**Background**

A national postal operator is renewing the pushers, stops and clamps on its letter and parcel sorting machines. It buys by open tender and needs a double-acting guided pneumatic cylinder that carries its tooling without outside support. Units must interchange with those on existing frames. The maker is a pneumatics firm with general machining, fabrication, finishing and assembly, and outside suppliers of castings, profiles, mouldings, forgings, heat treatment and standard components.

**Goals**

- 3,000 units a year.
- Stroke 100 mm; nominal thrust 68 N out and at least 45 N back at 6 bar, before seal friction.
- Speed up to 0.8 m/s. The machine's throttles slow the arrival; each end stop absorbs 0.07 J.
- Payload 22 N, centred 25 mm ahead of the tool face, or 0.53 N m of twist. Where both act, their shares add up to one at most.
- Sag at the payload's centre no more than 0.5 mm.
- 5 million double strokes at full payload.
- Seals replaceable with hand tools.

**Constraints**

- Retracted envelope 175 × 70 × 32 mm; mass up to 850 g.
- Filtered air, 2 to 10 bar; proof test 15 bar; -5 to 60 °C.
- M5 air fittings, from above or from the left.
- The operator's 8-series T-slot magnetic proximity switches.
- Frame mounting: three rows at 40 mm pitch, holes 19 mm apart, M4 screws from above or M5 from below with 9 mm centring sleeves.
- Tool face: four M4 threads on 51 × 20 mm, two 5 mm centring sleeves 21 mm apart. The rear face repeats this pattern.
- Tooling is changed often.

**Design reasoning**

**1. Thrust sets the bore, and the return stroke sets the rod.**
- 68 N at 0.6 N/mm² needs 113 mm², which is a 12 mm bore. At 10 bar it pushes with 113 N.
- The piston rod is nominally 6 mm, finished to 5.96. It leaves 85 mm², or 51 N back at 6 bar. An 8 mm rod would leave 63 mm² and 38 N, short of the 45 N asked.

**2. The guide lies beside the cylinder.**
- The worst case is the payload at full stroke, 125 mm ahead of where the tool face stands retracted.
- A guide block in front of the cylinder would allow a plain tube behind it, but cylinder, block and yoke would then take 136 + 52 + 13 = 201 mm against 175.
- So one housing, 60 × 28 × 152 mm, holds the bore in the middle and a guide rod 20.5 mm to each side. The mounting screws pass between them. A yoke plate joins the three rods.

**3. Balls carry the load, because plain bushes could stall.**
- Each guide rod runs in two bushings with centres 24 mm apart. The payload acts 154 mm ahead of the front centre and 178 mm ahead of the rear one.
- The front pair takes 22 × 178 / 24 = 163 N and the rear pair 141 N. In plain bushes at a friction of 0.15, these 304 N cost 46 N. The return stroke at 2 bar has only 17 N.
- With the slide's own weight, each front ball bushing carries 87 N. Against a static rating of 277 N the safety is 3.2. The twist gives 530 / 41 × 153 / 24 = 82 N.
- Moving the rear bushings back 20 mm would cut the load, but rods and housing would grow as much and take the length to 185 mm. The life is met without it.
- Lip seals inside the bushings would be bonded in with them, out of reach of hand tools. So the bushings are unsealed, and a separate wiper, 8 × 15 × 3 mm, is pressed into the housing in front of each pair. A gap of 1 mm behind it lets a pick lift it out.
- The rods end 2 mm inside the rear face when retracted, which also covers the 0.8 mm that a cushion can give. At full stroke their full diameter still runs 2 mm past the rear ball tracks.
- With the housing 16 mm shorter, the rods would stand 14 mm out, in the way of a plate fixed there. The side port's edge would lie 7 mm in and cut into an 11.5 mm screw hole.

**4. Sag sets the guide rods at 8 mm.**
- Each rod bears 11 N. At the payload's centre it bends 11 × 154² × 178 / (3 × 206,000 × 201) = 0.37 mm. A 6 mm rod would bend 1.2 mm.
- The rods are induction-hardened shaft, since balls run directly on them.

**5. The air ports decide the bushing's outside.**
- The side port lies above the guide bore. With a 13 mm bushing, 0.83 mm of wall remains below the port's core hole. A 15 mm bushing would break through. A taller housing would cure that, at about 25 g for each millimetre.
- Each chamber has an M5 port on top and one on the left, joined by a 2 mm drilling. Plugs shut the top pair. A slanted drilling leads into a pocket beside the bore, where no seal rubs on its edge in service.
- At 0.8 m/s the air moves at 0.8 × 113 / 3.14 = 29 m/s through these drillings.

**6. The housing must not hide the magnet.**
- A steel housing would screen the magnet and break the mass limit. Aluminium 6063-T6 does neither, and extrusion forms the undercut switch slots.
- 3 mm of wall remains between slot floor and bore. The M4 mounting heads sit 0.4 mm below the slot floor, so a switch can slide over them.
- The sintered ring magnet, 11 × 8 × 2 mm, has 2.15 mm of room between the piston and a separate holder, so the screw never clamps it. The field in the slot is estimated at 5 mT, still to be tested.

**7. The ends open with pliers.**
- Turned caps sit under retaining rings for a 14 mm bore. An M16 threaded cap would let its O-ring pass, but would leave 1 mm under the switch slots.
- Each O-ring measures 13.8 mm on its cap. It passes the 14 mm mouth and ring groove freely, then a 20° lead-in squeezes it into the 13.3 mm seat.
- The front cap holds a sintered bronze bush and a rod seal with wiper.
- The rear cap carries the piston's stop on a 16.5 mm spigot, so its ring and boss stay within reach of pliers.

**8. Soft rings stop the slide.**
- A TPU ring on each piston face has 0.8 mm of travel before metal meets the cap. The retracted yoke stays 3 mm off the housing, so the ring always stops first.
- 0.07 J allows 0.73 m/s into the stops with the 261 g slide alone, and 0.24 m/s with the payload.
- A rated stop pulls the M3 rod screws with an estimated 350 N. Their 1 N m gives nominally 1,000 / (0.2 × 3) = 1,700 N of preload.

**9. Three rods in one plate must not fight.**
- The yoke's sockets have 0.2 mm of play, so the rods find their places before tightening.
- The yoke is 58 × 26 × 10 mm. Steel S235 gives durable threads for tooling that is changed often.

**Making**

- Housing: extruded with three 11.5 mm bores, sawn, milled, honed and anodised, the cylinder bore hard. The front cap seat and the seats of bushings and wipers are cut in one clamping to keep them in line.
- Yoke: milled from bright flat steel, zinc plated.
- Guide rods: only the ends of ready-ground shaft are turned.
- Piston rod: stainless 303 bar, turned, its flats milled, then sized and polished.
- Piston, magnet holder and caps: turned from 6061-T6 bar.
- Cushion rings: injection moulded, 6,000 a year.
- Bought: ball bushings, guide wipers, rod bush, seals, O-rings, wear ring, magnet, retaining rings, screws and plugs; for vertical units, piloted check valves.

**Assembly and service**

1. Bond the four bushings in place on a twin mandrel. A press fit would pinch the balls.
2. Fit the rear cap and its retaining ring.
3. Build piston, magnet, holder, cushions and rod; slide them in from the front.
4. Fit the front cap over the rod, then its ring. Press in the guide wipers.
5. Screw the guide rods to the yoke, feed them in and start the centre screw. Stroke the slide, then tighten the M4 screws retracted.
6. Draw the slide out 2 mm, hold the rod's flats with a 5 mm spanner and tighten the M3.
7. Plug the top ports and test for pressure and leakage.

Before opening the cylinder, vent the air; on vertical units, prop the load and let out by hand what the check valve holds. For new seals, take off the yoke and the front ring, then draw out cap and piston. The rear cap, with its O-ring, comes out by its boss once its own ring is off. With the yoke and its guide rods out, a pick lifts the guide wipers, and new ones are pushed in flush. There are no cables in the cylinder. Hoses go to the fixed housing and do not move.

**Check against the brief**

- Stroke and thrust: met; 100 mm, 68 N out and 51 N back.
- Speed: 0.8 m/s between the ends, to be tested with the seals. It cannot be carried into the stops: even empty, that is 0.084 J.
- Stops, 0.07 J: to be tested.
- Payload and twist: met on the bushings' catalogue ratings, which the supplier must confirm. Rod bending stress is 11 × 154 / 50 = 34 MPa.
- Sag: 0.37 mm from the payload's bending; ball play and the slide's weight are to be tested.
- Life: the guide reaches (235 / 65)³ × 50 km, about 2,360 km, or 12 million double strokes; 6.8 million with a load factor of 1.2. The life of seals and cushion rings is to be tested.
- Envelope and mass: met; 165 × 60 × 28 mm against 175 × 70 × 32, and 808 g against 850.
- Pressure, running at 2 bar against the drag of seals and guide wipers, temperature and switching: to be tested.
- Vertical use, which the brief does not mention: 2 bar cannot lift the full payload. With the slide it weighs 24.6 N, against 23 N out and 17 N back. Lifting takes about 2.2 bar out or 2.9 bar back, before friction, so the buyer must be asked for a higher least pressure or a smaller payload on these units.
- Air fittings, frame and tool patterns: met; M5 on top and left, three rows at 40 mm with holes 19 mm apart for M4 or M5 and 9 mm sleeves, and on the tool face four M4 on 51 × 20 mm with 5 mm sleeves 21 mm apart.
- Interchange: open. Retracted, the tool face stands 34 mm ahead of the front mounting row, its centre 14 mm above the frame; the buyer must confirm both against the existing units.
- Rear pattern: met, with all four threads. The side port's edge lies 25.5 - 2.5 = 23 mm in, clear of the 11.5 mm screw holes, and the rod ends stay inside the housing.
- Seal service: met for the air seals and for the guide wipers, which a pick lifts out while the bushings stay bonded in.
- There is no brake, so a vertical load falls when the air is vented. Each unit for vertical use is therefore delivered with a piloted check valve, with hand release, for the port whose air bears the load. The load can still creep down, so prop it before reaching beneath.

design.py (build123d, millimetres) builds the pieces and their assembly, and ends with product, the parts list, where each made piece names the folder of its shop programs. Its other words: bodies: what moves as one, the first standing still; joins: how the copies of a body hold; joints: a tree, each at 0 in the pose drawn; flexible: thin and springy; stops: copies that meet at the end of a range; order: each copy with the way it comes from, and how far; show: about six seconds of the product at work; stands: false if it is held, hung or bolted down; mounted: what a wall, door or bench holds; yearly: how many are made in a year; spec: the ratings, loads, sizes and flows of such a product; drives: what moves each axis; tools: tool points with their payload; tolerances: datums, sizes and fits that matter, by piece.

FILE: design.py
"""Guided pneumatic cylinder: bore 12, stroke 100, double acting, with ball guides.

x runs across the width, y along the stroke from the housing's rear face, z up. The slide stands retracted.
"""
from math import pi, radians, sqrt, tan

from build123d import *


# Cylinder
BORE = 12
STROKE = 100
ROD_D = 6
WORK_BAR, MOST_BAR, PROOF_BAR = 6, 10, 15
PAYLOAD_N, PAYLOAD_AHEAD, TWIST_NM = 22, 25, 0.53
SLIDE_KG, IMPACT_J = 0.261, 0.07  # what moves, and the energy that it may bring into an end cushion

# Housing profile
WIDTH, HEIGHT, LENGTH = 60, 28, 152
CORNER = 1
GUIDE_X = 20.5
GUIDE_BORE = 13
EXTRUDED_BORE = 11.5  # all three, before they are machined
SLOT_X = 4  # two slots for 8-series T-slot proximity switches
SLOT_W, SLOT_MOUTH, SLOT_DEPTH, SLOT_LIP = 6.5, 5.2, 5, 1.7
SLOT_FLOOR_R, SLOT_EDGE_R, SLOT_LIP_R = 0.7, 0.4, 0.3
RELIEF_W, RELIEF_DEPTH, RELIEF_SLOPE = 8, 0.5, 30

# Metric coarse threads: pitch, tap drill, countersink at the mouth
THREADS = {3: (0.5, 2.5, 3.2), 4: (0.7, 3.3, 4.4), 5: (0.8, 4.2, 5.5)}
DRILL_POINT = 118
LEAD_ANGLE = 30  # of the lead-ins that have no angle of their own

# Cap seats, alike at both ends; the retaining ring's bore and groove are those of DIN 472 14 x 1
RING_BORE, RING_MOUTH = 14, 14.5
RING_DEPTH = 2
RING_GROOVE_D, RING_GROOVE_W = 14.6, 1.1
SEAT_D, SEAT_DEPTH = 13.3, 7.6  # stepped down, so that the cap's O-ring passes the mouth and the groove's edges unsqueezed
SEAT_LEAD_AT, SEAT_LEAD_ANGLE = 3.3, 20  # the O-ring's lead-in to ISO 3601-2, behind the groove
SEAT_LEAD_ROOT_R, SEAT_LEAD_EDGE_R = 2, 0.5  # it is rounded at both ends
CHAMBER_D, REAR_CHAMBER, FRONT_CHAMBER = 12.6, 28, 15  # let the piston seal pass the air pockets untouched

# Air ports, M5 for fittings with the 4 mm stud of ISO 16030
PORT = 5
PORT_X = -12.4
REAR_PORT, FRONT_PORT = 25.5, 11.4  # from their end faces
PORT_THREAD, PORT_RUN_OUT, PORT_DRILL = 4.6, 1.2, 7  # full thread, the lead of a bottoming tap beyond it, core hole
PORT_FACE_D, SIDE_PORT_MOUTH = 8, 5.2  # the flat under a fitting's sealing ring
# A straight drilling joins each side port to its top port, and a slanted one leads from there into a pocket beside the bore.
# At 0.8 m/s of the piston their air moves at 29 m/s
PASSAGE_D, CROSS_L = 2, 16.5
FEED_TILT, FEED_AT, FEED_L = 22, 2.7, 11  # it crosses the top port's axis this far down, clear of the full thread, and runs on so far
POCKET_D, POCKET_OFFSET, POCKET_W = 12, 3.5, 2.2  # keeps the drilling's edge away from the seals
PLUG_SUNK, PLUG_KEY, PLUG_CHAMFER = 0.1, 2.5, 0.4
PLUG_L, PLUG_SOCKET = 4, 2  # DIN 913 M5 x 4

# Mounting holes through the housing: ISO 4762 M4 from above, or M5 from below
MOUNT_X, MOUNT_FIRST, MOUNT_PITCH, MOUNT_ROWS = 9.5, 51, 40, 3
MOUNT_CBORE_D = 8
MOUNT_CBORE_DEPTH, MOUNT_HOLE = 9.4, 4.3
MOUNT_THREAD, MOUNT_THREAD_DEPTH = 5, 12
SLEEVE_D, SLEEVE_RECESS, SLEEVE_MOUTH = 9, 2.1, 9.7  # for the centring sleeves ZBH-9 that come loose with it

# Mounting pattern of the rear face, repeated on the yoke
FACE_THREAD, FACE_X, FACE_Z = 4, 25.5, 10
FACE_THREAD_DEPTH, FACE_DRILL_DEPTH = 8, 10.5
CENTRING_X, CENTRING_D, CENTRING_DEPTH = 10.5, 5, 1.2  # for centring sleeves ZBH-5
CENTRING_MOUTH = 5.4  # on the yoke
CENTRING_PILOT, CENTRING_FLOOR = 4.8, 1.7  # room under the reamer; the sleeve seats on the step

# Ball guide
GUIDE_D, GUIDE_SUNK, GUIDE_CHAMFER = 8, 2, 0.5  # hardened shaft, ground g6 as sold
GUIDE_SCREW = 4
# Two compact bushings on each rod, 24 apart. With the payload at full stroke the front ones carry 87 N each (static safety 3.2),
# 65 N in the cubic mean: L10 is 2360 km, or 12 million double strokes
BUSHING_D, BUSHING_L, BUSHING_C, BUSHING_C0 = 13, 24, 235, 277
BUSHING_GROOVE_D, BUSHING_GROOVE_W, BUSHING_GROOVE_SPAN, BUSHING_CHAMFER = 12.4, 1.1, 15.3, 0.3
BALL_TRACK_L, CAGE_BORE = 15, 8.6  # at full stroke the rod still runs 2 past the tracks of the rear bushing
WIPER_D, WIPER_L, WIPER_MOUTH, WIPER_PRESS = 15, 3, 15.6, 0.03  # sealing ring 8 x 15 x 3, in front of each pair of bushings
WIPER_ROOM = 1  # behind it, for the pick that lifts it out
BUSHING_BOND, BUSHING_MOUTH = 0.02, 13.6  # room for retaining compound: a press would pinch the balls
SHOULDER_L = 2  # a length of the extruded bore stays as the bushings' stop

# Yoke plate
YOKE_W, YOKE_H, YOKE_T, YOKE_GAP = 58, 26, 10, 3
YOKE_SOCKET, YOKE_SOCKET_PLAY, YOKE_CHAMFER = 2, 0.2, 0.3  # the rods find their places before they are tightened
GUIDE_SOCKET = 3.5
SCREW_LS = {3: 12, 4: 10}
SCREW_SEATS = {3: (3.4, 6, 3.4), 4: (4.5, 7.5, 4.4)}  # ISO 4762: hole, counterbore, its depth
SCREW_HEADS = {3: (5.5, 3, 2.5), 4: (7, 4, 3)}  # ISO 4762: diameter, height, key

# Piston rod
ROD_PLAY = 0.04
ROD_SCREW = 3
ROD_CHAMFER = 0.3
NOSE_D, NOSE_L, NOSE_TAPER = 5.6, 6.5, 20  # the rod seal clears the nose and rides up its taper
FLATS_AF, FLATS_L = 5, 6.5  # a 5 mm spanner holds the rod while its screws are turned
ROD_GROOVE_D, ROD_GROOVE_W, ROD_GROOVE_AT = 4.45, 1.3, 1.55
PISTON_ORING = (4.5, 1)
ROD_THREAD_DEPTH, ROD_DRILL_DEPTH = 9.6, 12  # in all three rods

# Caps
CAP_PLAY, CAP_END_PLAY, CAP_CHAMFER = 0.05, 0.2, 0.3
CAP_EDGE = 0.1  # the body's edges are only broken: it bears on the seat's floor and on the retaining ring
CAP_GROOVE_D, CAP_GROOVE_W, CAP_GROOVE_AT = 10.9, 2, 2.5  # its middle lies this far from the outer face, past the lead-in
CAP_ORING = (10.5, 1.5)  # greased; 13.8 across on the cap, and squeezed 18% in the seat
SPIGOT_D, REAR_SPIGOT_L = 11.2, 16.5  # the piston's stop; the rear one is long, so that ring and boss stay within reach of pliers
BOSS_D, BOSS_H, BOSS_R = 6, 2.5, 0.5
BUSH_D, BUSH_L, BUSH_PRESS, BUSH_CHAMFER = 8, 6, 0.03, 0.3  # sintered bush 6 x 8 x 6
BUSH_SEAT_L = 6.2  # the bush is pressed flush, and stays off the floor
CAP_BORE, CAP_MOUTH, CAP_LIP = 6.4, 7.2, 0.8
ROD_SEAL_D, ROD_SEAL_L, ROD_SEAL_GROOVE_W = 9.2, 2.6, 3  # seal with wiper 6 x 9.2 x 2.6
LIP_T, LIP_SQUEEZE = 0.5, 0.15  # of the lip seals

# Retaining rings DIN 472 14 x 1, as fitted
RING_T, RING_OFFSET = 1, 0.15
RING_GAP, RING_LUG, RING_LUG_ANGLE = 4, 3.4, 64
RING_EYE_D, RING_EYE_IN, RING_EYE_ANGLE = 1.7, 1.85, 41
RING_BACK = 2

# Piston and what it carries
PISTON_D, PISTON_LAND, PISTON_CHAMFER = 11.7, 0.8, 0.3
NECK_D, NECK_L, BEAD_D, BEAD_L = 7.6, 0.9, 8.4, 0.5  # a cushion snaps over the bead at each end
SEAL_GROOVE_D, SEAL_GROOVE_W, SEAL_W = 8, 1.85, 1.6  # piston seal 12 x 8 x 1.6
WEAR_RING_BORE, WEAR_RING_W, WEAR_RING_SLIT, WEAR_RING_PLAY = 10.5, 2, 0.8, 0.1
MAGNET_D, MAGNET_BORE, MAGNET_W, MAGNET_PLAY = 11, 8, 2, 0.15  # either way round; neither the screw nor the cushions load it
HOLDER_D, HOLDER_FLANGE = 11.5, 1.2
PILOT_D, PILOT_L, PILOT_PLAY = 5, 0.8, 0.1  # centres the magnet holder on the piston
GROOVE_PLAY = 0.2
PISTON_HOLE, HOLDER_CBORE_D, HOLDER_CBORE_DEPTH, PISTON_SOCKET = 3.2, 5.8, 3, 3
PISTON_MOUTH = 6.6
CUSHION_D, CUSHION_L, CUSHION_BORE = 11.2, 2.2, 8.5  # 95 Shore A: at 10 bar it takes 0.07 J in 0.6 of its 0.8 mm of travel
NOTCHES, NOTCH_W, NOTCH_DEPTH = 4, 1.5, 0.6  # let air under a seated cushion

# Sizes that follow
TOP = HEIGHT / 2
PORT_YS = (REAR_PORT, LENGTH - FRONT_PORT)
MOUNT_YS = [MOUNT_FIRST + row * MOUNT_PITCH for row in range(MOUNT_ROWS)]
MOUNT_HOLES = [(side * MOUNT_X, y) for y in MOUNT_YS for side in (-1, 1)]
FACE_HOLES = [(x, z) for x in (-FACE_X, FACE_X) for z in (-FACE_Z, FACE_Z)]
PORT_TAPPED = PORT_THREAD + PORT_RUN_OUT
SIDE_PORT_Z = TOP - CORNER - PORT_FACE_D / 2
BUSHING_SEAT_D = BUSHING_D + BUSHING_BOND
BUSHING_SEAT_DEPTH = 2 * BUSHING_L + WIPER_L + WIPER_ROOM
GUIDE_BORE_DEPTH = LENGTH - BUSHING_SEAT_DEPTH - SHOULDER_L
CAP_D = SEAT_D - CAP_PLAY
CAP_SUNK = RING_DEPTH + RING_T
CAP_BODY = SEAT_DEPTH - CAP_END_PLAY - CAP_SUNK
CAP_ORING_DEPTH = CAP_SUNK + CAP_GROOVE_AT
SEAT_LEAD_END = SEAT_LEAD_AT + (RING_BORE - SEAT_D) / 2 / tan(radians(SEAT_LEAD_ANGLE))
REAR_CAP_L = CAP_BODY + REAR_SPIGOT_L
HUB_L = NECK_L + BEAD_L
MAGNET_SEAT_D, MAGNET_AT = MAGNET_BORE - MAGNET_PLAY, HUB_L + HOLDER_FLANGE
HOLDER_L = MAGNET_AT + MAGNET_W + MAGNET_PLAY
WEAR_GROOVE_W = WEAR_RING_W + GROOVE_PLAY
PISTON_BODY = 3 * PISTON_LAND + SEAL_GROOVE_W + WEAR_GROOVE_W
PISTON_L = PISTON_BODY + HUB_L
PILOT_RECESS = PILOT_L + GROOVE_PLAY
SEAL_AT = PISTON_LAND + SEAL_GROOVE_W / 2
WEAR_AT = PISTON_BODY - PISTON_LAND - WEAR_GROOVE_W / 2
REAR_STOP = CAP_SUNK + REAR_CAP_L
HOLDER_Y = REAR_STOP + CUSHION_L - HUB_L
PISTON_Y = HOLDER_Y + HOLDER_L
FRONT_STOP = PISTON_Y + PISTON_BODY + CUSHION_L + STROKE
FRONT_CAP_L = LENGTH - CAP_SUNK - FRONT_STOP
ROD_SEAL_AT = FRONT_CAP_L - CAP_LIP - ROD_SEAL_GROOVE_W
YOKE_Y = LENGTH + YOKE_GAP
YOKE_FACE = YOKE_Y + YOKE_T
ROD_Y = PISTON_Y + PISTON_L - PISTON_SOCKET
ROD_L = YOKE_Y + YOKE_SOCKET - ROD_Y
NOSE_TAPER_L = (ROD_D - ROD_PLAY - NOSE_D) / 2 / tan(radians(NOSE_TAPER))
GUIDE_L = YOKE_Y + GUIDE_SOCKET - GUIDE_SUNK
# Each rod in the yoke: its place, its diameter, its screw, and how deep its socket is
YOKE_RODS = [(-GUIDE_X, GUIDE_D, GUIDE_SCREW, GUIDE_SOCKET), (0, NOSE_D, ROD_SCREW, YOKE_SOCKET),
             (GUIDE_X, GUIDE_D, GUIDE_SCREW, GUIDE_SOCKET)]


def half_section(points):
    """The half section of a round feature, from (diameter, z) corners."""
    with BuildSketch(Plane.XZ) as section:
        with BuildLine():
            Polyline([(d / 2, z) for d, z in points], close=True)
        make_face()
    return section.sketch


def annulus(outer, inner, z=0):
    with BuildSketch(Plane.XY.offset(z)) as ring:
        Circle(outer / 2)
        Circle(inner / 2, mode=Mode.SUBTRACT)
    return ring.sketch


def round_hole(steps):
    """The room of a hole that runs from z = 0 down through (diameter, depth) corners."""
    corners = [(0, 0), *((d, -depth) for d, depth in steps)]
    with BuildPart() as hole:
        revolve(half_section(corners if steps[-1][0] == 0 else [*corners, (0, -steps[-1][1])]), Axis.Z)
    return hole.part


def recess(d, mouth, depth):
    """A flat-floored hole with a chamfered mouth."""
    return round_hole([(mouth, 0), (d, (mouth - d) / 2), (d, depth)])


def point_length(d):
    return d / 2 / tan(radians(DRILL_POINT / 2))


def lead_length(wide, narrow):
    return (wide - narrow) / 2 / tan(radians(LEAD_ANGLE))


def tapped_hole(size, thread_depth, drill_depth, mouth=None):
    core, mouth = THREADS[size][1], mouth or THREADS[size][2]
    return round_hole([(mouth, 0), (size, (mouth - size) / 2), (size, thread_depth), (core, thread_depth),
                       (core, drill_depth), (0, drill_depth + point_length(core))])


def cap_seat(chamber_end):
    """Mouth, ring groove, the O-ring's lead-in, seat and port chamber at one end of the cylinder bore."""
    with BuildPart() as seat:
        add(round_hole([(RING_MOUTH, 0), (RING_BORE, lead_length(RING_MOUTH, RING_BORE)), (RING_BORE, SEAT_LEAD_AT),
                        (SEAT_D, SEAT_LEAD_END), (SEAT_D, SEAT_DEPTH), (CHAMBER_D, SEAT_DEPTH), (CHAMBER_D, chamber_end),
                        (BORE, chamber_end + lead_length(CHAMBER_D, BORE))]))
        for depth, radius in ((SEAT_LEAD_AT, SEAT_LEAD_ROOT_R), (SEAT_LEAD_END, SEAT_LEAD_EDGE_R)):
            fillet(seat.edges().filter_by(GeomType.CIRCLE).filter_by(lambda e: abs(e.center().Z + depth) < 1e-6), radius)
        with Locations((0, 0, -RING_DEPTH)):
            Cylinder(RING_GROOVE_D / 2, RING_GROOVE_W, align=(Align.CENTER, Align.CENTER, Align.MAX))
    return seat.part


def housing_section():
    """The extruded section, as seen from the rear."""
    with BuildSketch() as section:
        Rectangle(WIDTH, HEIGHT)
        chamfer(section.vertices(), CORNER)
        with Locations((-SLOT_X, TOP - SLOT_DEPTH), (SLOT_X, TOP - SLOT_DEPTH)):
            Rectangle(SLOT_W, SLOT_DEPTH - SLOT_LIP, align=(Align.CENTER, Align.MIN), mode=Mode.SUBTRACT)
            Rectangle(SLOT_MOUTH, SLOT_DEPTH, align=(Align.CENTER, Align.MIN), mode=Mode.SUBTRACT)
        for depth, radius in ((SLOT_DEPTH, SLOT_FLOOR_R), (SLOT_LIP, SLOT_LIP_R), (0, SLOT_EDGE_R)):
            corners = section.vertices().filter_by(lambda v: abs(v.X) < SLOT_X + SLOT_W and abs(TOP - depth - v.Y) < 1e-6)
            fillet(corners, radius)
        with Locations((0, -TOP)):
            Trapezoid(RELIEF_W, RELIEF_DEPTH, 90 - RELIEF_SLOPE, align=(Align.CENTER, Align.MIN), mode=Mode.SUBTRACT)
        with GridLocations(GUIDE_X, 0, 3, 1):
            Circle(EXTRUDED_BORE / 2, mode=Mode.SUBTRACT)
    return section.sketch


def make_housing():
    """Origin: on the piston's axis, in the rear face."""
    rear, front = Plane.XZ, Plane((0, LENGTH, 0), (1, 0, 0), (0, 1, 0))
    with BuildPart() as housing:
        extrude(rear * housing_section(), amount=LENGTH, dir=(0, 1, 0))

        # Rear face
        with Locations(rear):
            Hole(BORE / 2, LENGTH)
            add(cap_seat(REAR_CHAMBER), mode=Mode.SUBTRACT)
            with Locations((-GUIDE_X, 0), (GUIDE_X, 0)):
                Hole(GUIDE_BORE / 2, GUIDE_BORE_DEPTH)
            with Locations((-CENTRING_X, 0), (CENTRING_X, 0)):
                Hole(CENTRING_D / 2, CENTRING_DEPTH)
                Hole(CENTRING_PILOT / 2, CENTRING_FLOOR)
            with Locations(*FACE_HOLES):
                add(tapped_hole(FACE_THREAD, FACE_THREAD_DEPTH, FACE_DRILL_DEPTH), mode=Mode.SUBTRACT)

        # Front face: the second cap seat and the seats of the guide wipers and ball bushings
        with Locations(front):
            add(cap_seat(FRONT_CHAMBER), mode=Mode.SUBTRACT)
            with Locations((-GUIDE_X, 0), (GUIDE_X, 0)):
                add(round_hole([(WIPER_MOUTH, 0), (WIPER_D, lead_length(WIPER_MOUTH, WIPER_D)), (WIPER_D, WIPER_L),
                                (BUSHING_MOUTH, WIPER_L), (BUSHING_SEAT_D, WIPER_L + lead_length(BUSHING_MOUTH, BUSHING_SEAT_D)),
                                (BUSHING_SEAT_D, BUSHING_SEAT_DEPTH)]), mode=Mode.SUBTRACT)

        # Mounting holes, counterbored from above
        with Locations(Plane.XY.offset(TOP)), Locations(*MOUNT_HOLES):
            CounterBoreHole(MOUNT_HOLE / 2, MOUNT_CBORE_D / 2, MOUNT_CBORE_DEPTH, HEIGHT)
        # Their threads and centring recesses below
        mouth = THREADS[MOUNT_THREAD][2]
        with Locations(*[Location((x, y, -TOP), (180, 0, 0)) for x, y in MOUNT_HOLES]):
            add(round_hole([(SLEEVE_MOUTH, 0), (SLEEVE_D, (SLEEVE_MOUTH - SLEEVE_D) / 2), (SLEEVE_D, SLEEVE_RECESS),
                            (mouth, SLEEVE_RECESS), (MOUNT_THREAD, SLEEVE_RECESS + (mouth - MOUNT_THREAD) / 2),
                            (MOUNT_THREAD, MOUNT_THREAD_DEPTH)]), mode=Mode.SUBTRACT)

        # Top ports
        with Locations(*[(PORT_X, y, TOP) for y in PORT_YS]):
            add(tapped_hole(PORT, PORT_TAPPED, PORT_DRILL), mode=Mode.SUBTRACT)
        # Side ports, and their drillings over the guide bore to the top ports
        with Locations(*[Location((-WIDTH / 2, y, SIDE_PORT_Z), (0, -90, 0)) for y in PORT_YS]):
            add(tapped_hole(PORT, PORT_TAPPED, PORT_DRILL, SIDE_PORT_MOUTH), mode=Mode.SUBTRACT)
            Hole(PASSAGE_D / 2, CROSS_L)
        # Air pockets beside the bore, and the drillings that feed them from the top ports
        with BuildSketch(*[Plane.XZ.offset(-y) for y in PORT_YS]):
            with Locations((-POCKET_OFFSET / 2, 0)):
                SlotCenterToCenter(POCKET_OFFSET, POCKET_D)
        extrude(amount=POCKET_W / 2, both=True, mode=Mode.SUBTRACT)
        with Locations(*[Location((PORT_X, y, TOP - FEED_AT), (0, -FEED_TILT, 0)) for y in PORT_YS]):
            Hole(PASSAGE_D / 2, FEED_L)
    return housing.part


def make_yoke_plate():
    """Origin: in the middle of the tool face, which looks up."""
    with BuildPart() as yoke:
        with BuildSketch() as outline:
            Rectangle(YOKE_W, YOKE_H)
            chamfer(outline.vertices(), CORNER)
        extrude(amount=-YOKE_T)

        # A sunk screw and a socket for each rod
        for x, rod, screw, floor in YOKE_RODS:
            hole, cbore, depth = SCREW_SEATS[screw]
            socket = rod + YOKE_SOCKET_PLAY
            with Locations((x, 0)):
                add(round_hole([(cbore + 2 * YOKE_CHAMFER, 0), (cbore, YOKE_CHAMFER), (cbore, depth), (hole, depth),
                                (hole, YOKE_T - floor), (socket, YOKE_T - floor), (socket, YOKE_T - YOKE_CHAMFER),
                                (socket + 2 * YOKE_CHAMFER, YOKE_T)]), mode=Mode.SUBTRACT)

        # Threads and centring recesses for the tooling
        with Locations(*FACE_HOLES):
            CounterSinkHole(FACE_THREAD / 2, THREADS[FACE_THREAD][2] / 2, YOKE_T, 90)
        with Locations((-CENTRING_X, 0), (CENTRING_X, 0)):
            add(recess(CENTRING_D, CENTRING_MOUTH, CENTRING_DEPTH), mode=Mode.SUBTRACT)
            Hole(CENTRING_PILOT / 2, CENTRING_FLOOR)
    return yoke.part


def make_guide_rod():
    """Origin: the end that sits in the yoke."""
    with BuildPart() as rod:
        Cylinder(GUIDE_D / 2, GUIDE_L, align=(Align.CENTER, Align.CENTER, Align.MAX))
        chamfer(rod.edges().filter_by(GeomType.CIRCLE), GUIDE_CHAMFER)
        add(tapped_hole(GUIDE_SCREW, ROD_THREAD_DEPTH, ROD_DRILL_DEPTH), mode=Mode.SUBTRACT)
    return rod.part


def make_piston_rod():
    # Its origin is the end in the piston; the nose goes into the yoke
    d, nose = ROD_D - ROD_PLAY, ROD_L - NOSE_L
    with BuildPart() as rod:
        revolve(half_section([(0, 0), (d, 0), (d, nose - NOSE_TAPER_L), (NOSE_D, nose), (NOSE_D, ROD_L), (0, ROD_L)]), Axis.Z)
        ends = rod.edges().filter_by(GeomType.CIRCLE).sort_by(Axis.Z)
        chamfer([ends[0], ends[-1]], ROD_CHAMFER)
        extrude(annulus(BORE, ROD_GROOVE_D, ROD_GROOVE_AT), amount=ROD_GROOVE_W / 2, both=True, mode=Mode.SUBTRACT)
        with BuildSketch(Plane.XY.offset(ROD_L)):
            with PolarLocations(FLATS_AF / 2, 2):
                Rectangle(ROD_D, ROD_D, align=(Align.MIN, Align.CENTER))
        extrude(amount=-FLATS_L, mode=Mode.SUBTRACT)
        with Locations(Location((0, 0, 0), (180, 0, 0)), (0, 0, ROD_L)):
            add(tapped_hole(ROD_SCREW, ROD_THREAD_DEPTH, ROD_DRILL_DEPTH), mode=Mode.SUBTRACT)
    return rod.part


def cushion_hub():
    # Neck and bead on z = 0, over which a cushion snaps
    with BuildPart() as hub:
        revolve(half_section([(0, 0), (NECK_D, 0), (NECK_D, NECK_L), (BEAD_D, NECK_L), (BEAD_D, HUB_L), (0, HUB_L)]), Axis.Z)
        chamfer(hub.edges().filter_by(GeomType.CIRCLE).sort_by(Axis.Z)[-1], PISTON_CHAMFER)
    return hub.part


def make_piston():
    # Its origin is the rear face, on which the magnet holder seats; the rod enters at the top
    with BuildPart() as piston:
        Cylinder(PISTON_D / 2, PISTON_BODY, align=(Align.CENTER, Align.CENTER, Align.MIN))
        chamfer(piston.edges().filter_by(GeomType.CIRCLE), PISTON_CHAMFER)
        with Locations((0, 0, PISTON_BODY)):
            add(cushion_hub())

        # Grooves for seal and wear ring
        for d, width, middle in ((SEAL_GROOVE_D, SEAL_GROOVE_W, SEAL_AT), (WEAR_RING_BORE, WEAR_GROOVE_W, WEAR_AT)):
            extrude(annulus(BORE, d, middle), amount=width / 2, both=True, mode=Mode.SUBTRACT)

        # Rod socket, screw hole, and the recess for the holder's pilot
        with Locations((0, 0, PISTON_L)):
            add(round_hole([(PISTON_MOUTH, 0), (ROD_D, lead_length(PISTON_MOUTH, ROD_D)), (ROD_D, PISTON_SOCKET), (PISTON_HOLE, PISTON_SOCKET),
                            (PISTON_HOLE, PISTON_L)]), mode=Mode.SUBTRACT)
        with Locations(Location((0, 0, 0), (180, 0, 0))):
            add(recess(PILOT_D, PILOT_D + 2 * PISTON_CHAMFER, PILOT_RECESS), mode=Mode.SUBTRACT)
    return piston.part


def make_magnet_holder():
    # The rear part of the piston: it shuts the magnet in and carries the rear cushion. Its origin is the rear end
    pilot, overall = PILOT_D - PILOT_PLAY, HOLDER_L + PILOT_L
    with BuildPart() as holder:
        revolve(half_section([(0, HUB_L), (HOLDER_D, HUB_L), (HOLDER_D, MAGNET_AT), (MAGNET_SEAT_D, MAGNET_AT), (MAGNET_SEAT_D, HOLDER_L),
                              (pilot, HOLDER_L), (pilot, overall), (0, overall)]), Axis.Z)
        with Locations(Location((0, 0, HUB_L), (180, 0, 0))):
            add(cushion_hub())
        with Locations(Location((0, 0, 0), (180, 0, 0))):
            CounterBoreHole(PISTON_HOLE / 2, HOLDER_CBORE_D / 2, HOLDER_CBORE_DEPTH, overall)
    return holder.part


def cap_blank(length):
    # What both caps share: stop face at z = 0, spigot, body and O-ring groove
    with BuildPart() as cap:
        with Locations((0, 0, length)):
            Cylinder(CAP_D / 2, CAP_BODY, align=(Align.CENTER, Align.CENTER, Align.MAX))
            chamfer(cap.edges().filter_by(GeomType.CIRCLE), CAP_EDGE)
            Cylinder(SPIGOT_D / 2, length, align=(Align.CENTER, Align.CENTER, Align.MAX))
        chamfer(cap.edges().sort_by(Axis.Z)[0], CAP_CHAMFER)
        extrude(annulus(SEAT_D, CAP_GROOVE_D, length - CAP_GROOVE_AT), amount=CAP_GROOVE_W / 2, both=True, mode=Mode.SUBTRACT)
    return cap.part


def make_rear_cap():
    with BuildPart() as cap:
        add(cap_blank(REAR_CAP_L))
        with BuildSketch(Plane.XY.offset(REAR_CAP_L)):
            Circle(BOSS_D / 2)
        extrude(amount=BOSS_H)
        fillet(cap.edges().filter_by(GeomType.CIRCLE).group_by(SortBy.RADIUS)[0].sort_by(Axis.Z)[0], BOSS_R)
        chamfer(cap.edges().sort_by(Axis.Z)[-1], CAP_CHAMFER)
    return cap.part


def make_front_cap():
    # Carries the rod bush and the rod seal
    lip = FRONT_CAP_L - CAP_LIP
    with BuildPart() as cap:
        add(cap_blank(FRONT_CAP_L))
        with Locations(Location((0, 0, 0), (180, 0, 0))):
            add(round_hole([(BUSH_D + 2 * BUSH_CHAMFER, 0), (BUSH_D, BUSH_CHAMFER), (BUSH_D, BUSH_SEAT_L), (CAP_BORE, BUSH_SEAT_L),
                            (CAP_BORE, ROD_SEAL_AT), (ROD_SEAL_D, ROD_SEAL_AT), (ROD_SEAL_D, lip), (CAP_MOUTH, lip),
                            (CAP_MOUTH, FRONT_CAP_L - CAP_CHAMFER), (CAP_MOUTH + 2 * CAP_CHAMFER, FRONT_CAP_L)]), mode=Mode.SUBTRACT)
    return cap.part


def make_cushion_ring():
    # Its origin is the face that lies on the piston
    foot = NECK_L - GROOVE_PLAY
    with BuildPart() as cushion:
        extrude(annulus(CUSHION_D, NECK_D), amount=foot)
        extrude(annulus(CUSHION_D, CUSHION_BORE), amount=CUSHION_L)
        with BuildSketch(Plane.XY.offset(CUSHION_L)):
            with PolarLocations((CUSHION_D + CUSHION_BORE) / 4, NOTCHES):
                Rectangle(CUSHION_D - CUSHION_BORE, NOTCH_W)
        extrude(amount=-NOTCH_DEPTH, mode=Mode.SUBTRACT)
    return cushion.part


# Bought parts

def make_retaining_ring():
    """The eyes lie toward +y."""
    reach = RING_GROOVE_D / 2
    with BuildPart() as ring:
        with BuildSketch():
            with Locations((0, RING_OFFSET)):
                Circle(reach - RING_BACK + RING_OFFSET)
            Polygon((0, 0), (reach, reach / tan(radians(RING_LUG_ANGLE))), (reach, reach), (-reach, reach),
                    (-reach, reach / tan(radians(RING_LUG_ANGLE))), align=None, mode=Mode.SUBTRACT)
            Circle(reach - RING_LUG)
            Rectangle(RING_GAP, reach, align=(Align.CENTER, Align.MIN))
            with PolarLocations(reach - RING_EYE_IN, 2, 90 - RING_EYE_ANGLE, 2 * RING_EYE_ANGLE, endpoint=True):
                Circle(RING_EYE_D / 2)
        Cylinder(reach, RING_T, align=(Align.CENTER, Align.CENTER, Align.MIN))
        extrude(amount=RING_T, mode=Mode.SUBTRACT)
    return ring.part


def make_ball_bushing():
    with BuildPart() as bushing:
        extrude(annulus(BUSHING_D, GUIDE_D), amount=BUSHING_L)
        chamfer(bushing.edges().filter_by(GeomType.CIRCLE).group_by(SortBy.RADIUS)[-1], BUSHING_CHAMFER)
        for side in (-1, 1):
            middle = (BUSHING_L + side * (BUSHING_GROOVE_SPAN - BUSHING_GROOVE_W)) / 2
            extrude(annulus(BUSHING_MOUTH, BUSHING_GROOVE_D, middle), amount=BUSHING_GROOVE_W / 2, both=True, mode=Mode.SUBTRACT)
        with Locations(Location((0, 0, 0), (180, 0, 0)), (0, 0, BUSHING_L)):
            Hole(CAGE_BORE / 2, (BUSHING_L - BALL_TRACK_L) / 2)
    return bushing.part


def make_rod_bush():
    with BuildPart() as bush:
        extrude(annulus(BUSH_D + BUSH_PRESS, ROD_D), amount=BUSH_L)
        chamfer(bush.edges().filter_by(GeomType.CIRCLE), BUSH_CHAMFER)
    return bush.part


def make_rod_seal():
    """Two sealing lips point down, to the pressure; the wiper lip points up."""
    inner, outer = ROD_D - 2 * LIP_SQUEEZE, ROD_SEAL_D + 2 * LIP_SQUEEZE
    waist, web, tip = ROD_D + 2 * LIP_SQUEEZE, ROD_SEAL_L / 2, ROD_SEAL_L + CAP_LIP
    with BuildPart() as seal:
        revolve(half_section([(inner, 0), (inner + 2 * LIP_T, 0), ((inner + outer) / 2, web), (outer - 2 * LIP_T, 0), (outer, 0),
                              (ROD_SEAL_D, web), (ROD_SEAL_D, ROD_SEAL_L), (CAP_MOUTH, ROD_SEAL_L), (inner + 2 * LIP_T, tip),
                              (inner, tip), (waist, ROD_SEAL_L), (waist, web)]), Axis.Z)
    return seal.part


def make_guide_wiper():
    """The lip points up, away from the bushings."""
    inner, outer = GUIDE_D - 2 * LIP_SQUEEZE, WIPER_D + WIPER_PRESS
    waist, rim, web = GUIDE_D + 2 * LIP_T, WIPER_D - 4 * LIP_T, WIPER_L / 2
    with BuildPart() as wiper:
        revolve(half_section([(waist, 0), (outer, 0), (outer, WIPER_L), (rim, WIPER_L), (rim, web), (inner + 2 * LIP_T, WIPER_L),
                              (inner, WIPER_L), (waist, web)]), Axis.Z)
    return wiper.part


def make_piston_seal():
    with BuildPart() as seal:
        with BuildSketch(Plane.XZ):
            with Locations(((BORE + SEAL_GROOVE_D) / 4, 0)):
                SlotOverall((BORE - SEAL_GROOVE_D) / 2 + 2 * LIP_SQUEEZE, SEAL_W)
        revolve(axis=Axis.Z)
    return seal.part


def make_wear_ring():
    with BuildPart() as ring:
        extrude(annulus(BORE - WEAR_RING_PLAY, WEAR_RING_BORE), amount=WEAR_RING_W / 2, both=True)
        Box(WEAR_RING_SLIT, BORE, WEAR_RING_W, align=(Align.CENTER, Align.MIN, Align.CENTER), mode=Mode.SUBTRACT)
    return ring.part


def make_magnet_ring():
    with BuildPart() as magnet:
        extrude(annulus(MAGNET_D, MAGNET_BORE), amount=MAGNET_W)
    return magnet.part


def make_o_ring(bore, cord):
    with BuildPart() as ring:
        Torus((bore + cord) / 2, cord / 2)
    return ring.part


def make_cap_screw(size):
    head, height, key = SCREW_HEADS[size]
    with BuildPart() as screw:
        Cylinder(head / 2, height, align=(Align.CENTER, Align.CENTER, Align.MIN))
        Cylinder(size / 2, SCREW_LS[size], align=(Align.CENTER, Align.CENTER, Align.MAX))
        ends = screw.edges().group_by(Axis.Z)
        chamfer(ends[0] + ends[-1], size / 10)
        with BuildSketch(Plane.XY.offset(height)):
            RegularPolygon(key / 2, 6, major_radius=False)
        extrude(amount=-0.55 * height, mode=Mode.SUBTRACT)
    return screw.part


def make_port_plug():
    with BuildPart() as plug:
        Cylinder(PORT / 2, PLUG_L, align=(Align.CENTER, Align.CENTER, Align.MAX))
        chamfer(plug.edges().filter_by(GeomType.CIRCLE), PLUG_CHAMFER)
        with BuildSketch():
            RegularPolygon(PLUG_KEY / 2, 6, major_radius=False, rotation=30)
        extrude(amount=-PLUG_SOCKET, mode=Mode.SUBTRACT)
    return plug.part


# Places
AXIS_Z = TOP
GUIDES = (-GUIDE_X, GUIDE_X)
BUSHING_YS = (LENGTH - BUSHING_SEAT_DEPTH, LENGTH - BUSHING_SEAT_DEPTH + BUSHING_L)


def forward(y, x=0):
    """On the axis at x, with the piece's z toward the yoke."""
    return Location((x, y, AXIS_Z), (-90, 0, 0))


def backward(y, x=0):
    """On the axis at x, with the piece's z toward the rear."""
    return Location((x, y, AXIS_Z), (90, 0, 0))


if __name__ == "__main__":
    guide_rod, bushing, ring = make_guide_rod(), make_ball_bushing(), make_retaining_ring()
    cap_o_ring, cushion = make_o_ring(*CAP_ORING), make_cushion_ring()
    guide_screw, rod_screw = make_cap_screw(GUIDE_SCREW), make_cap_screw(ROD_SCREW)
    guide_wiper, plug = make_guide_wiper(), make_port_plug()
    assembly = Compound(children=[
        Location((0, 0, AXIS_Z)) * make_housing(),  # Housing-1
        *[forward(y, x) * bushing for y in BUSHING_YS for x in GUIDES],  # Ball bushing
        *[forward(LENGTH - WIPER_L, x) * guide_wiper for x in GUIDES],  # Guide wiper
        backward(REAR_STOP) * make_rear_cap(),  # Rear cap-1
        backward(CAP_ORING_DEPTH) * cap_o_ring,  # Cap O-ring-1
        backward(CAP_SUNK) * ring,  # Retaining ring-1
        forward(FRONT_STOP) * make_front_cap(),  # Front cap-1
        forward(FRONT_STOP) * make_rod_bush(),  # Rod bush-1
        forward(LENGTH - CAP_SUNK - CAP_LIP - ROD_SEAL_L) * make_rod_seal(),  # Rod seal-1
        forward(LENGTH - CAP_ORING_DEPTH) * cap_o_ring,  # Cap O-ring-2
        backward(LENGTH - RING_DEPTH) * ring,  # Retaining ring-2
        *[Location((PORT_X, y, AXIS_Z + TOP - PLUG_SUNK)) * plug for y in PORT_YS],  # Port plug
        forward(PISTON_Y) * make_piston(),  # Piston-1
        forward(PISTON_Y + SEAL_AT) * make_piston_seal(),  # Piston seal-1
        forward(HOLDER_Y) * make_magnet_holder(),  # Magnet holder-1
        forward(HOLDER_Y + MAGNET_AT) * make_magnet_ring(),  # Magnet ring-1
        forward(PISTON_Y + WEAR_AT) * make_wear_ring(),  # Wear ring-1
        backward(HOLDER_Y + HUB_L) * cushion,  # Cushion ring-1
        forward(PISTON_Y + PISTON_BODY) * cushion,  # Cushion ring-2
        forward(ROD_Y + ROD_GROOVE_AT) * make_o_ring(*PISTON_ORING),  # Piston O-ring-1
        forward(ROD_Y) * make_piston_rod(),  # Piston rod-1
        backward(HOLDER_Y + HOLDER_CBORE_DEPTH) * rod_screw,  # Rod screw, thread lock-1
        forward(YOKE_FACE) * make_yoke_plate(),  # Yoke plate-1
        *[forward(YOKE_Y + GUIDE_SOCKET, x) * guide_rod for x in GUIDES],  # Guide rod
        *[forward(YOKE_FACE - SCREW_SEATS[GUIDE_SCREW][2], x) * guide_screw for x in GUIDES],  # Guide screw, thread lock
        forward(YOKE_FACE - SCREW_SEATS[ROD_SCREW][2]) * rod_screw,  # Rod screw, thread lock-2
    ])


def thread(size, start, end, male=False):
    return {"male": male, "d": size, "pitch": THREADS[size][0], "from": start, "to": end}


def put(copies, way, travel):
    return {"put": copies, "from": way, "travel": travel}


def pair(name, first=1):
    return [f"{name}-{first}", f"{name}-{first + 1}"]


def fit(at, size, **more):
    return {"at": at, "size": size, **more}


def cap_fits(length):
    """The body of a cap, and the floor of its O-ring groove."""
    return [fit([CAP_D / 2, 0, length - 2 * CAP_CHAMFER], "h8"), fit([CAP_GROOVE_D / 2, 0, length - CAP_GROOVE_AT], "h9", ra=0.8)]


FRONT, REAR, ABOVE, BELOW = [0, 1, 0], [0, -1, 0], [0, 0, 1], [0, 0, -1]
PUSH_AREA = pi * BORE**2 / 4
PAYLOAD_KG = round(PAYLOAD_N / 9.81, 2)

product = {
    "name": "Guided pneumatic cylinder, bore 12, stroke 100",
    "yearly": 3000,
    "pieces": {
        # The cylinder bore is honed and hard anodised, the rest clear anodised
        "Housing": {"folder": "housing", "material": "aluminium 6063-T6", "finish": "aluminium"},
        "Yoke plate": {"folder": "yoke_plate", "material": "mild steel S235", "finish": "zinc steel"},
        "Guide rod": {"folder": "guide_rod", "material": "hardened shaft steel", "finish": "bright steel"},
        "Piston rod": {"folder": "piston_rod", "material": "stainless steel 303", "finish": "stainless steel"},
        "Piston": {"folder": "piston", "material": "aluminium 6061-T6", "finish": "aluminium"},
        "Rear cap": {"folder": "rear_cap", "material": "aluminium 6061-T6", "finish": "aluminium"},
        "Front cap": {"folder": "front_cap", "material": "aluminium 6061-T6", "finish": "aluminium"},
        "Magnet holder": {"folder": "magnet_holder", "material": "aluminium 6061-T6", "finish": "aluminium"},
        "Cushion ring": {"folder": "cushion_ring", "material": "TPU", "finish": "black plastic"},
        "Ball bushing": {"bought": f"compact linear ball bushing {GUIDE_D}x{BUSHING_D}x{BUSHING_L} (LMK8 size), without seals, C {BUSHING_C} N, C0 {BUSHING_C0} N",
                         "material": "bearing steel 100Cr6", "finish": "steel", "grams": 12},
        "Guide wiper": {"bought": "single-lip sealing ring 8x15x3 NBR, as for needle bearings", "material": "rubber NBR", "finish": "black rubber", "grams": 0.7},
        "Rod bush": {"bought": "oil-filled sintered bronze bush 6x8x6", "material": "sintered bronze", "finish": "bronze", "grams": 0.9},
        "Rod seal": {"bought": "pneumatic rod lip seal with wiper 6x9.2x2.6 NBR", "material": "rubber NBR", "finish": "black rubber", "grams": 0.1},
        "Piston seal": {"bought": "double-acting pneumatic piston seal 12x8x1.6 NBR", "material": "rubber NBR", "finish": "black rubber", "grams": 0.1},
        "Wear ring": {"bought": "slit piston guide ring 12x10.5x2 POM", "material": "acetal (POM)", "finish": "white plastic", "grams": 0.07, "flexible": True},
        "Magnet ring": {"bought": "sintered neodymium ring magnet 11x8x2 +-0.05, grade N35, nickel plated, magnetised axially",
                        "material": "sintered NdFeB", "finish": "nickel", "grams": 0.7},
        "Retaining ring": {"bought": "internal retaining ring (circlip) DIN 472 14x1", "material": "spring steel", "finish": "zinc steel", "grams": 0.5, "flexible": True},
        "Cap O-ring": {"bought": "ORING 10.5x1.5", "material": "rubber NBR"},
        "Piston O-ring": {"bought": "ORING 4.5x1", "material": "rubber NBR"},
        "Guide screw, thread lock": {"bought": f"ISO4762 M{GUIDE_SCREW}x{SCREW_LS[GUIDE_SCREW]}"},
        "Rod screw, thread lock": {"bought": f"ISO4762 M{ROD_SCREW}x{SCREW_LS[ROD_SCREW]}"},
        "Port plug": {"bought": "hexagon socket blanking plug M5x4 (DIN 913) with thread sealant", "material": "steel", "finish": "steel", "grams": 0.4,
                      "threads": [thread(PORT, [0, 0, 0], [0, 0, -PLUG_L], male=True)]},
        # The centring sleeves come loose in the box and go in with the machine's screws: only their recesses are drawn.
        # Units for vertical use also get a piloted check valve with hand release, for the port whose air bears the load
    },
    "bodies": {
        "housing": ["Housing-1"],
        "slide": ["Piston-1", "Piston seal-1", "Magnet holder-1", "Magnet ring-1", "Wear ring-1", *pair("Cushion ring"), "Piston O-ring-1",
                  "Piston rod-1", *pair("Rod screw, thread lock"), "Yoke plate-1", *pair("Guide rod"), *pair("Guide screw, thread lock")],
    },
    "joins": [
        # Retaining compound, wiped on the shells; it cures while a twin mandrel holds the four bushings in line and parallel
        *[[copy, "Housing-1", "glue"] for copy in (*pair("Ball bushing"), *pair("Ball bushing", 3))],
        ["Rod bush-1", "Front cap-1", "press"],
        *[[copy, "Housing-1", "press"] for copy in pair("Guide wiper")],
        # The retaining rings are squeezed with pliers and spring out into their grooves
        *[[copy, "Housing-1", "snap"] for copy in pair("Retaining ring")],
        ["Cushion ring-1", "Magnet holder-1", "snap"],
        ["Cushion ring-2", "Piston-1", "snap"],
    ],
    "joints": [{"name": "stroke", "type": "slide", "on": "housing", "moves": "slide", "at": [0, BUSHING_YS[1], AXIS_Z], "axis": FRONT, "range": [0, STROKE]}],
    "stops": [{"joint": "stroke", "at": 0, "between": ["Cushion ring-1", "Rear cap-1"]},
              {"joint": "stroke", "at": STROKE, "between": ["Cushion ring-2", "Front cap-1"]}],
    # Supply: air at 2 to 10 bar from the machine's 5/2 valve. The rear port drives the yoke out, the front port pulls it back.
    # There is no wiring: the switches that sense the piston's magnet are sold apart.
    # The ratings are the outstroke's, before seal friction; the return stroke gives 51 N at 6 bar and 85 N at 10
    # The speed is the most that seals and guide allow on the way. The machine's exhaust throttles set the speed into the cushions,
    # as under "impact": 0.73 m/s at most when empty, 0.24 m/s with the full payload.
    "drives": [{"joint": "stroke", "by": ["Housing-1", "Piston-1"], "rated": round(PUSH_AREA * WORK_BAR / 10), "peak": round(PUSH_AREA * MOST_BAR / 10),
                "speed": 800, "brake": False}],
    # The payload's centre lies 25 ahead of this point, as under "loads"
    "tools": [{"on": "Yoke plate-1", "at": [0, YOKE_FACE, AXIS_Z], "payload_kg": PAYLOAD_KG}],
    "order": [
        {"put": ["Housing-1"]},
        put(pair("Ball bushing"), FRONT, 56),
        put(pair("Ball bushing", 3), FRONT, 33),
        {"group": "rear cap", "steps": [{"put": ["Rear cap-1"]}, put(["Cap O-ring-1"], FRONT, 24)]},
        put(["@rear cap"], REAR, 28),
        put(["Retaining ring-1"], REAR, 8),
        {"group": "piston rod", "steps": [{"put": ["Piston rod-1"]}, put(["Piston O-ring-1"], REAR, 5)]},
        {"group": "magnet holder", "steps": [{"put": ["Magnet holder-1"]}, put(["Cushion ring-1"], REAR, 5), put(["Magnet ring-1"], FRONT, 5)]},
        {"group": "piston", "steps": [
            {"put": ["Piston-1"]},
            put(["Wear ring-1"], FRONT, 8),
            put(["Piston seal-1"], REAR, 5),
            put(["Cushion ring-2"], FRONT, 5),
            put(["@piston rod"], FRONT, 6),
            put(["@magnet holder"], REAR, 5),
            put(["Rod screw, thread lock-1"], REAR, 20)]},
        put(["@piston"], FRONT, 132),
        {"group": "front cap", "steps": [
            {"put": ["Front cap-1"]},
            put(["Rod bush-1"], REAR, 10),
            put(["Rod seal-1"], FRONT, 8),
            put(["Cap O-ring-2"], REAR, 12)]},
        put(["@front cap"], FRONT, 22),
        put(["Retaining ring-2"], FRONT, 12),
        put(pair("Guide wiper"), FRONT, 8),
        # The yoke's screws go in finger-tight. Once the slide has been stroked and stands retracted, the M4 get 3 N m, with the guide rods
        # held by slim collets that reach into their bores from behind. The slide is then drawn out 2 to let a spanner onto the rod's flats, and the M3 gets 1 N m,
        # like the piston's
        {"group": "yoke", "steps": [
            {"put": ["Yoke plate-1"]},
            put(pair("Guide rod"), REAR, 6),
            put(pair("Guide screw, thread lock"), FRONT, 20)]},
        put(["@yoke"], FRONT, 160),
        put(["Rod screw, thread lock-2"], FRONT, 20),
        put(pair("Port plug"), ABOVE, 8),
    ],
    "show": [{"move": {"stroke": STROKE}, "seconds": 1.8}, {"move": {"stroke": STROKE}, "seconds": 0.8}, {"move": {"stroke": 0}, "seconds": 1.6},
             {"move": {"stroke": STROKE}, "seconds": 0.9}, {"move": {"stroke": 0}, "seconds": 0.9}],
    "stands": False,
    "mounted": ["Housing-1"],
    # All limits hold after coating. Bush, cap and wear ring let the rod float 0.095 off the bore's axis; their seats stray 0.05 at most.
    "tolerances": {
        "Housing": {"general": "ISO 2768-mK", "datums": [[GUIDE_X, LENGTH / 2, -TOP], [BORE / 2, LENGTH / 2, 0], [0, 0, -FACE_Z]],
                    "features": [fit([0, LENGTH / 2, 0], "H8", ra=0.4),
                                 fit([0, LENGTH - CAP_ORING_DEPTH, 0], "H8", position=0.02, ra=0.8),
                                 fit([0, CAP_ORING_DEPTH, 0], "H8", position=0.05, ra=0.8),
                                 *[fit([0, y, 0], "H11") for y in (RING_DEPTH + RING_T / 2, LENGTH - RING_DEPTH - RING_T / 2)],
                                 *[fit([x, BUSHING_YS[1], 0], "H7", position=0.03) for x in GUIDES],
                                 *[fit([x, LENGTH - WIPER_L / 2, 0], "H8") for x in GUIDES],
                                 *[fit([x, y, SLEEVE_RECESS / 2 - TOP], "H7", position=0.04) for x, y in MOUNT_HOLES],
                                 *[fit([x, CENTRING_DEPTH / 2, 0], "H7", position=0.04) for x in (-CENTRING_X, CENTRING_X)],
                                 {"at": [0, LENGTH, -FACE_Z], "place": 0.1}]},
        "Yoke plate": {"general": "ISO 2768-mK", "datums": [[0, FACE_Z, 0], *[[x, 0, -CENTRING_DEPTH / 2] for x in (-CENTRING_X, CENTRING_X)]],
                       "features": [fit([x, 0, -CENTRING_DEPTH / 2], "H7", position=0.04) for x in (-CENTRING_X, CENTRING_X)]},
        "Rear cap": {"features": cap_fits(REAR_CAP_L)},
        "Front cap": {"features": [*cap_fits(FRONT_CAP_L), fit([0, 0, BUSH_L / 2], "H7", position=0.02),
                                   fit([0, 0, ROD_SEAL_AT + ROD_SEAL_GROOVE_W / 2], "H10", position=0.05)]},
        "Piston": {"features": [fit([WEAR_RING_BORE / 2, 0, WEAR_AT], "h8", position=0.02),
                                fit([SEAL_GROOVE_D / 2, 0, SEAL_AT], "h9", position=0.03, ra=0.8),
                                fit([PISTON_D / 2, 0, SEAL_AT + (SEAL_GROOVE_W + PISTON_LAND) / 2], "h10"),
                                fit([0, 0, PISTON_L - PISTON_SOCKET / 2], "H8", ra=0.8), fit([0, 0, PILOT_RECESS / 2], "H11")]},
        "Magnet holder": {"features": [fit([HOLDER_D / 2, 0, MAGNET_AT - HOLDER_FLANGE / 2], "h10"),
                                       fit([MAGNET_SEAT_D / 2, 0, MAGNET_AT + MAGNET_W / 2], "h10"),
                                       fit([(PILOT_D - PILOT_PLAY) / 2, 0, HOLDER_L + PILOT_L / 2], "h10")]},
        "Piston rod": {"features": [fit([(ROD_D - ROD_PLAY) / 2, 0, ROD_L / 2], "js7", ra=0.2), fit([ROD_GROOVE_D / 2, 0, ROD_GROOVE_AT], "h10"),
                                    {"at": [(NOSE_D + ROD_SCREW) / 4, 0, ROD_L], "place": 0.1}]},
    },
    "spec": {
        "size": [WIDTH, YOKE_FACE, HEIGHT],
        "grams": 808,
        "celsius": [-5, 60],
        "impact": {"joules": IMPACT_J, "mm_per_s_empty": round(1000 * sqrt(2 * IMPACT_J / SLIDE_KG)),
                   "mm_per_s_with_payload": round(1000 * sqrt(2 * IMPACT_J / (SLIDE_KG + PAYLOAD_KG)))},
        "mates": [["Housing-1", "M5"], ["Housing-1", "M4"], ["Yoke plate-1", "M4"]],
        # At full stroke the payload, or the twist, takes up the guide's whole rating: where both act, their shares add up to one at most
        "loads": [{"on": "Yoke plate-1", "newtons": PAYLOAD_N, "way": BELOW, "at": [0, YOKE_FACE + PAYLOAD_AHEAD, AXIS_Z]},
                  # The permitted twist, as a force at one end of the yoke
                  {"on": "Yoke plate-1", "newtons": round(1000 * TWIST_NM / FACE_X), "way": BELOW, "at": [FACE_X, YOKE_FACE, AXIS_Z]},
                  {"in": "Housing-1", "bar": PROOF_BAR}],
        "flows": [{"of": "air", "bar": MOST_BAR, "in": [-WIDTH / 2 + 1, PORT_YS[0], AXIS_Z + SIDE_PORT_Z],
                   "out": [0, REAR_STOP + CUSHION_L + STROKE / 2, AXIS_Z], "open": {"stroke": STROKE}},
                  {"of": "air", "bar": MOST_BAR, "in": [-WIDTH / 2 + 1, PORT_YS[1], AXIS_Z + SIDE_PORT_Z],
                   "out": [0, FRONT_STOP - STROKE / 2, AXIS_Z + (BORE + ROD_D) / 4], "open": {"stroke": 0}}],
    },
}
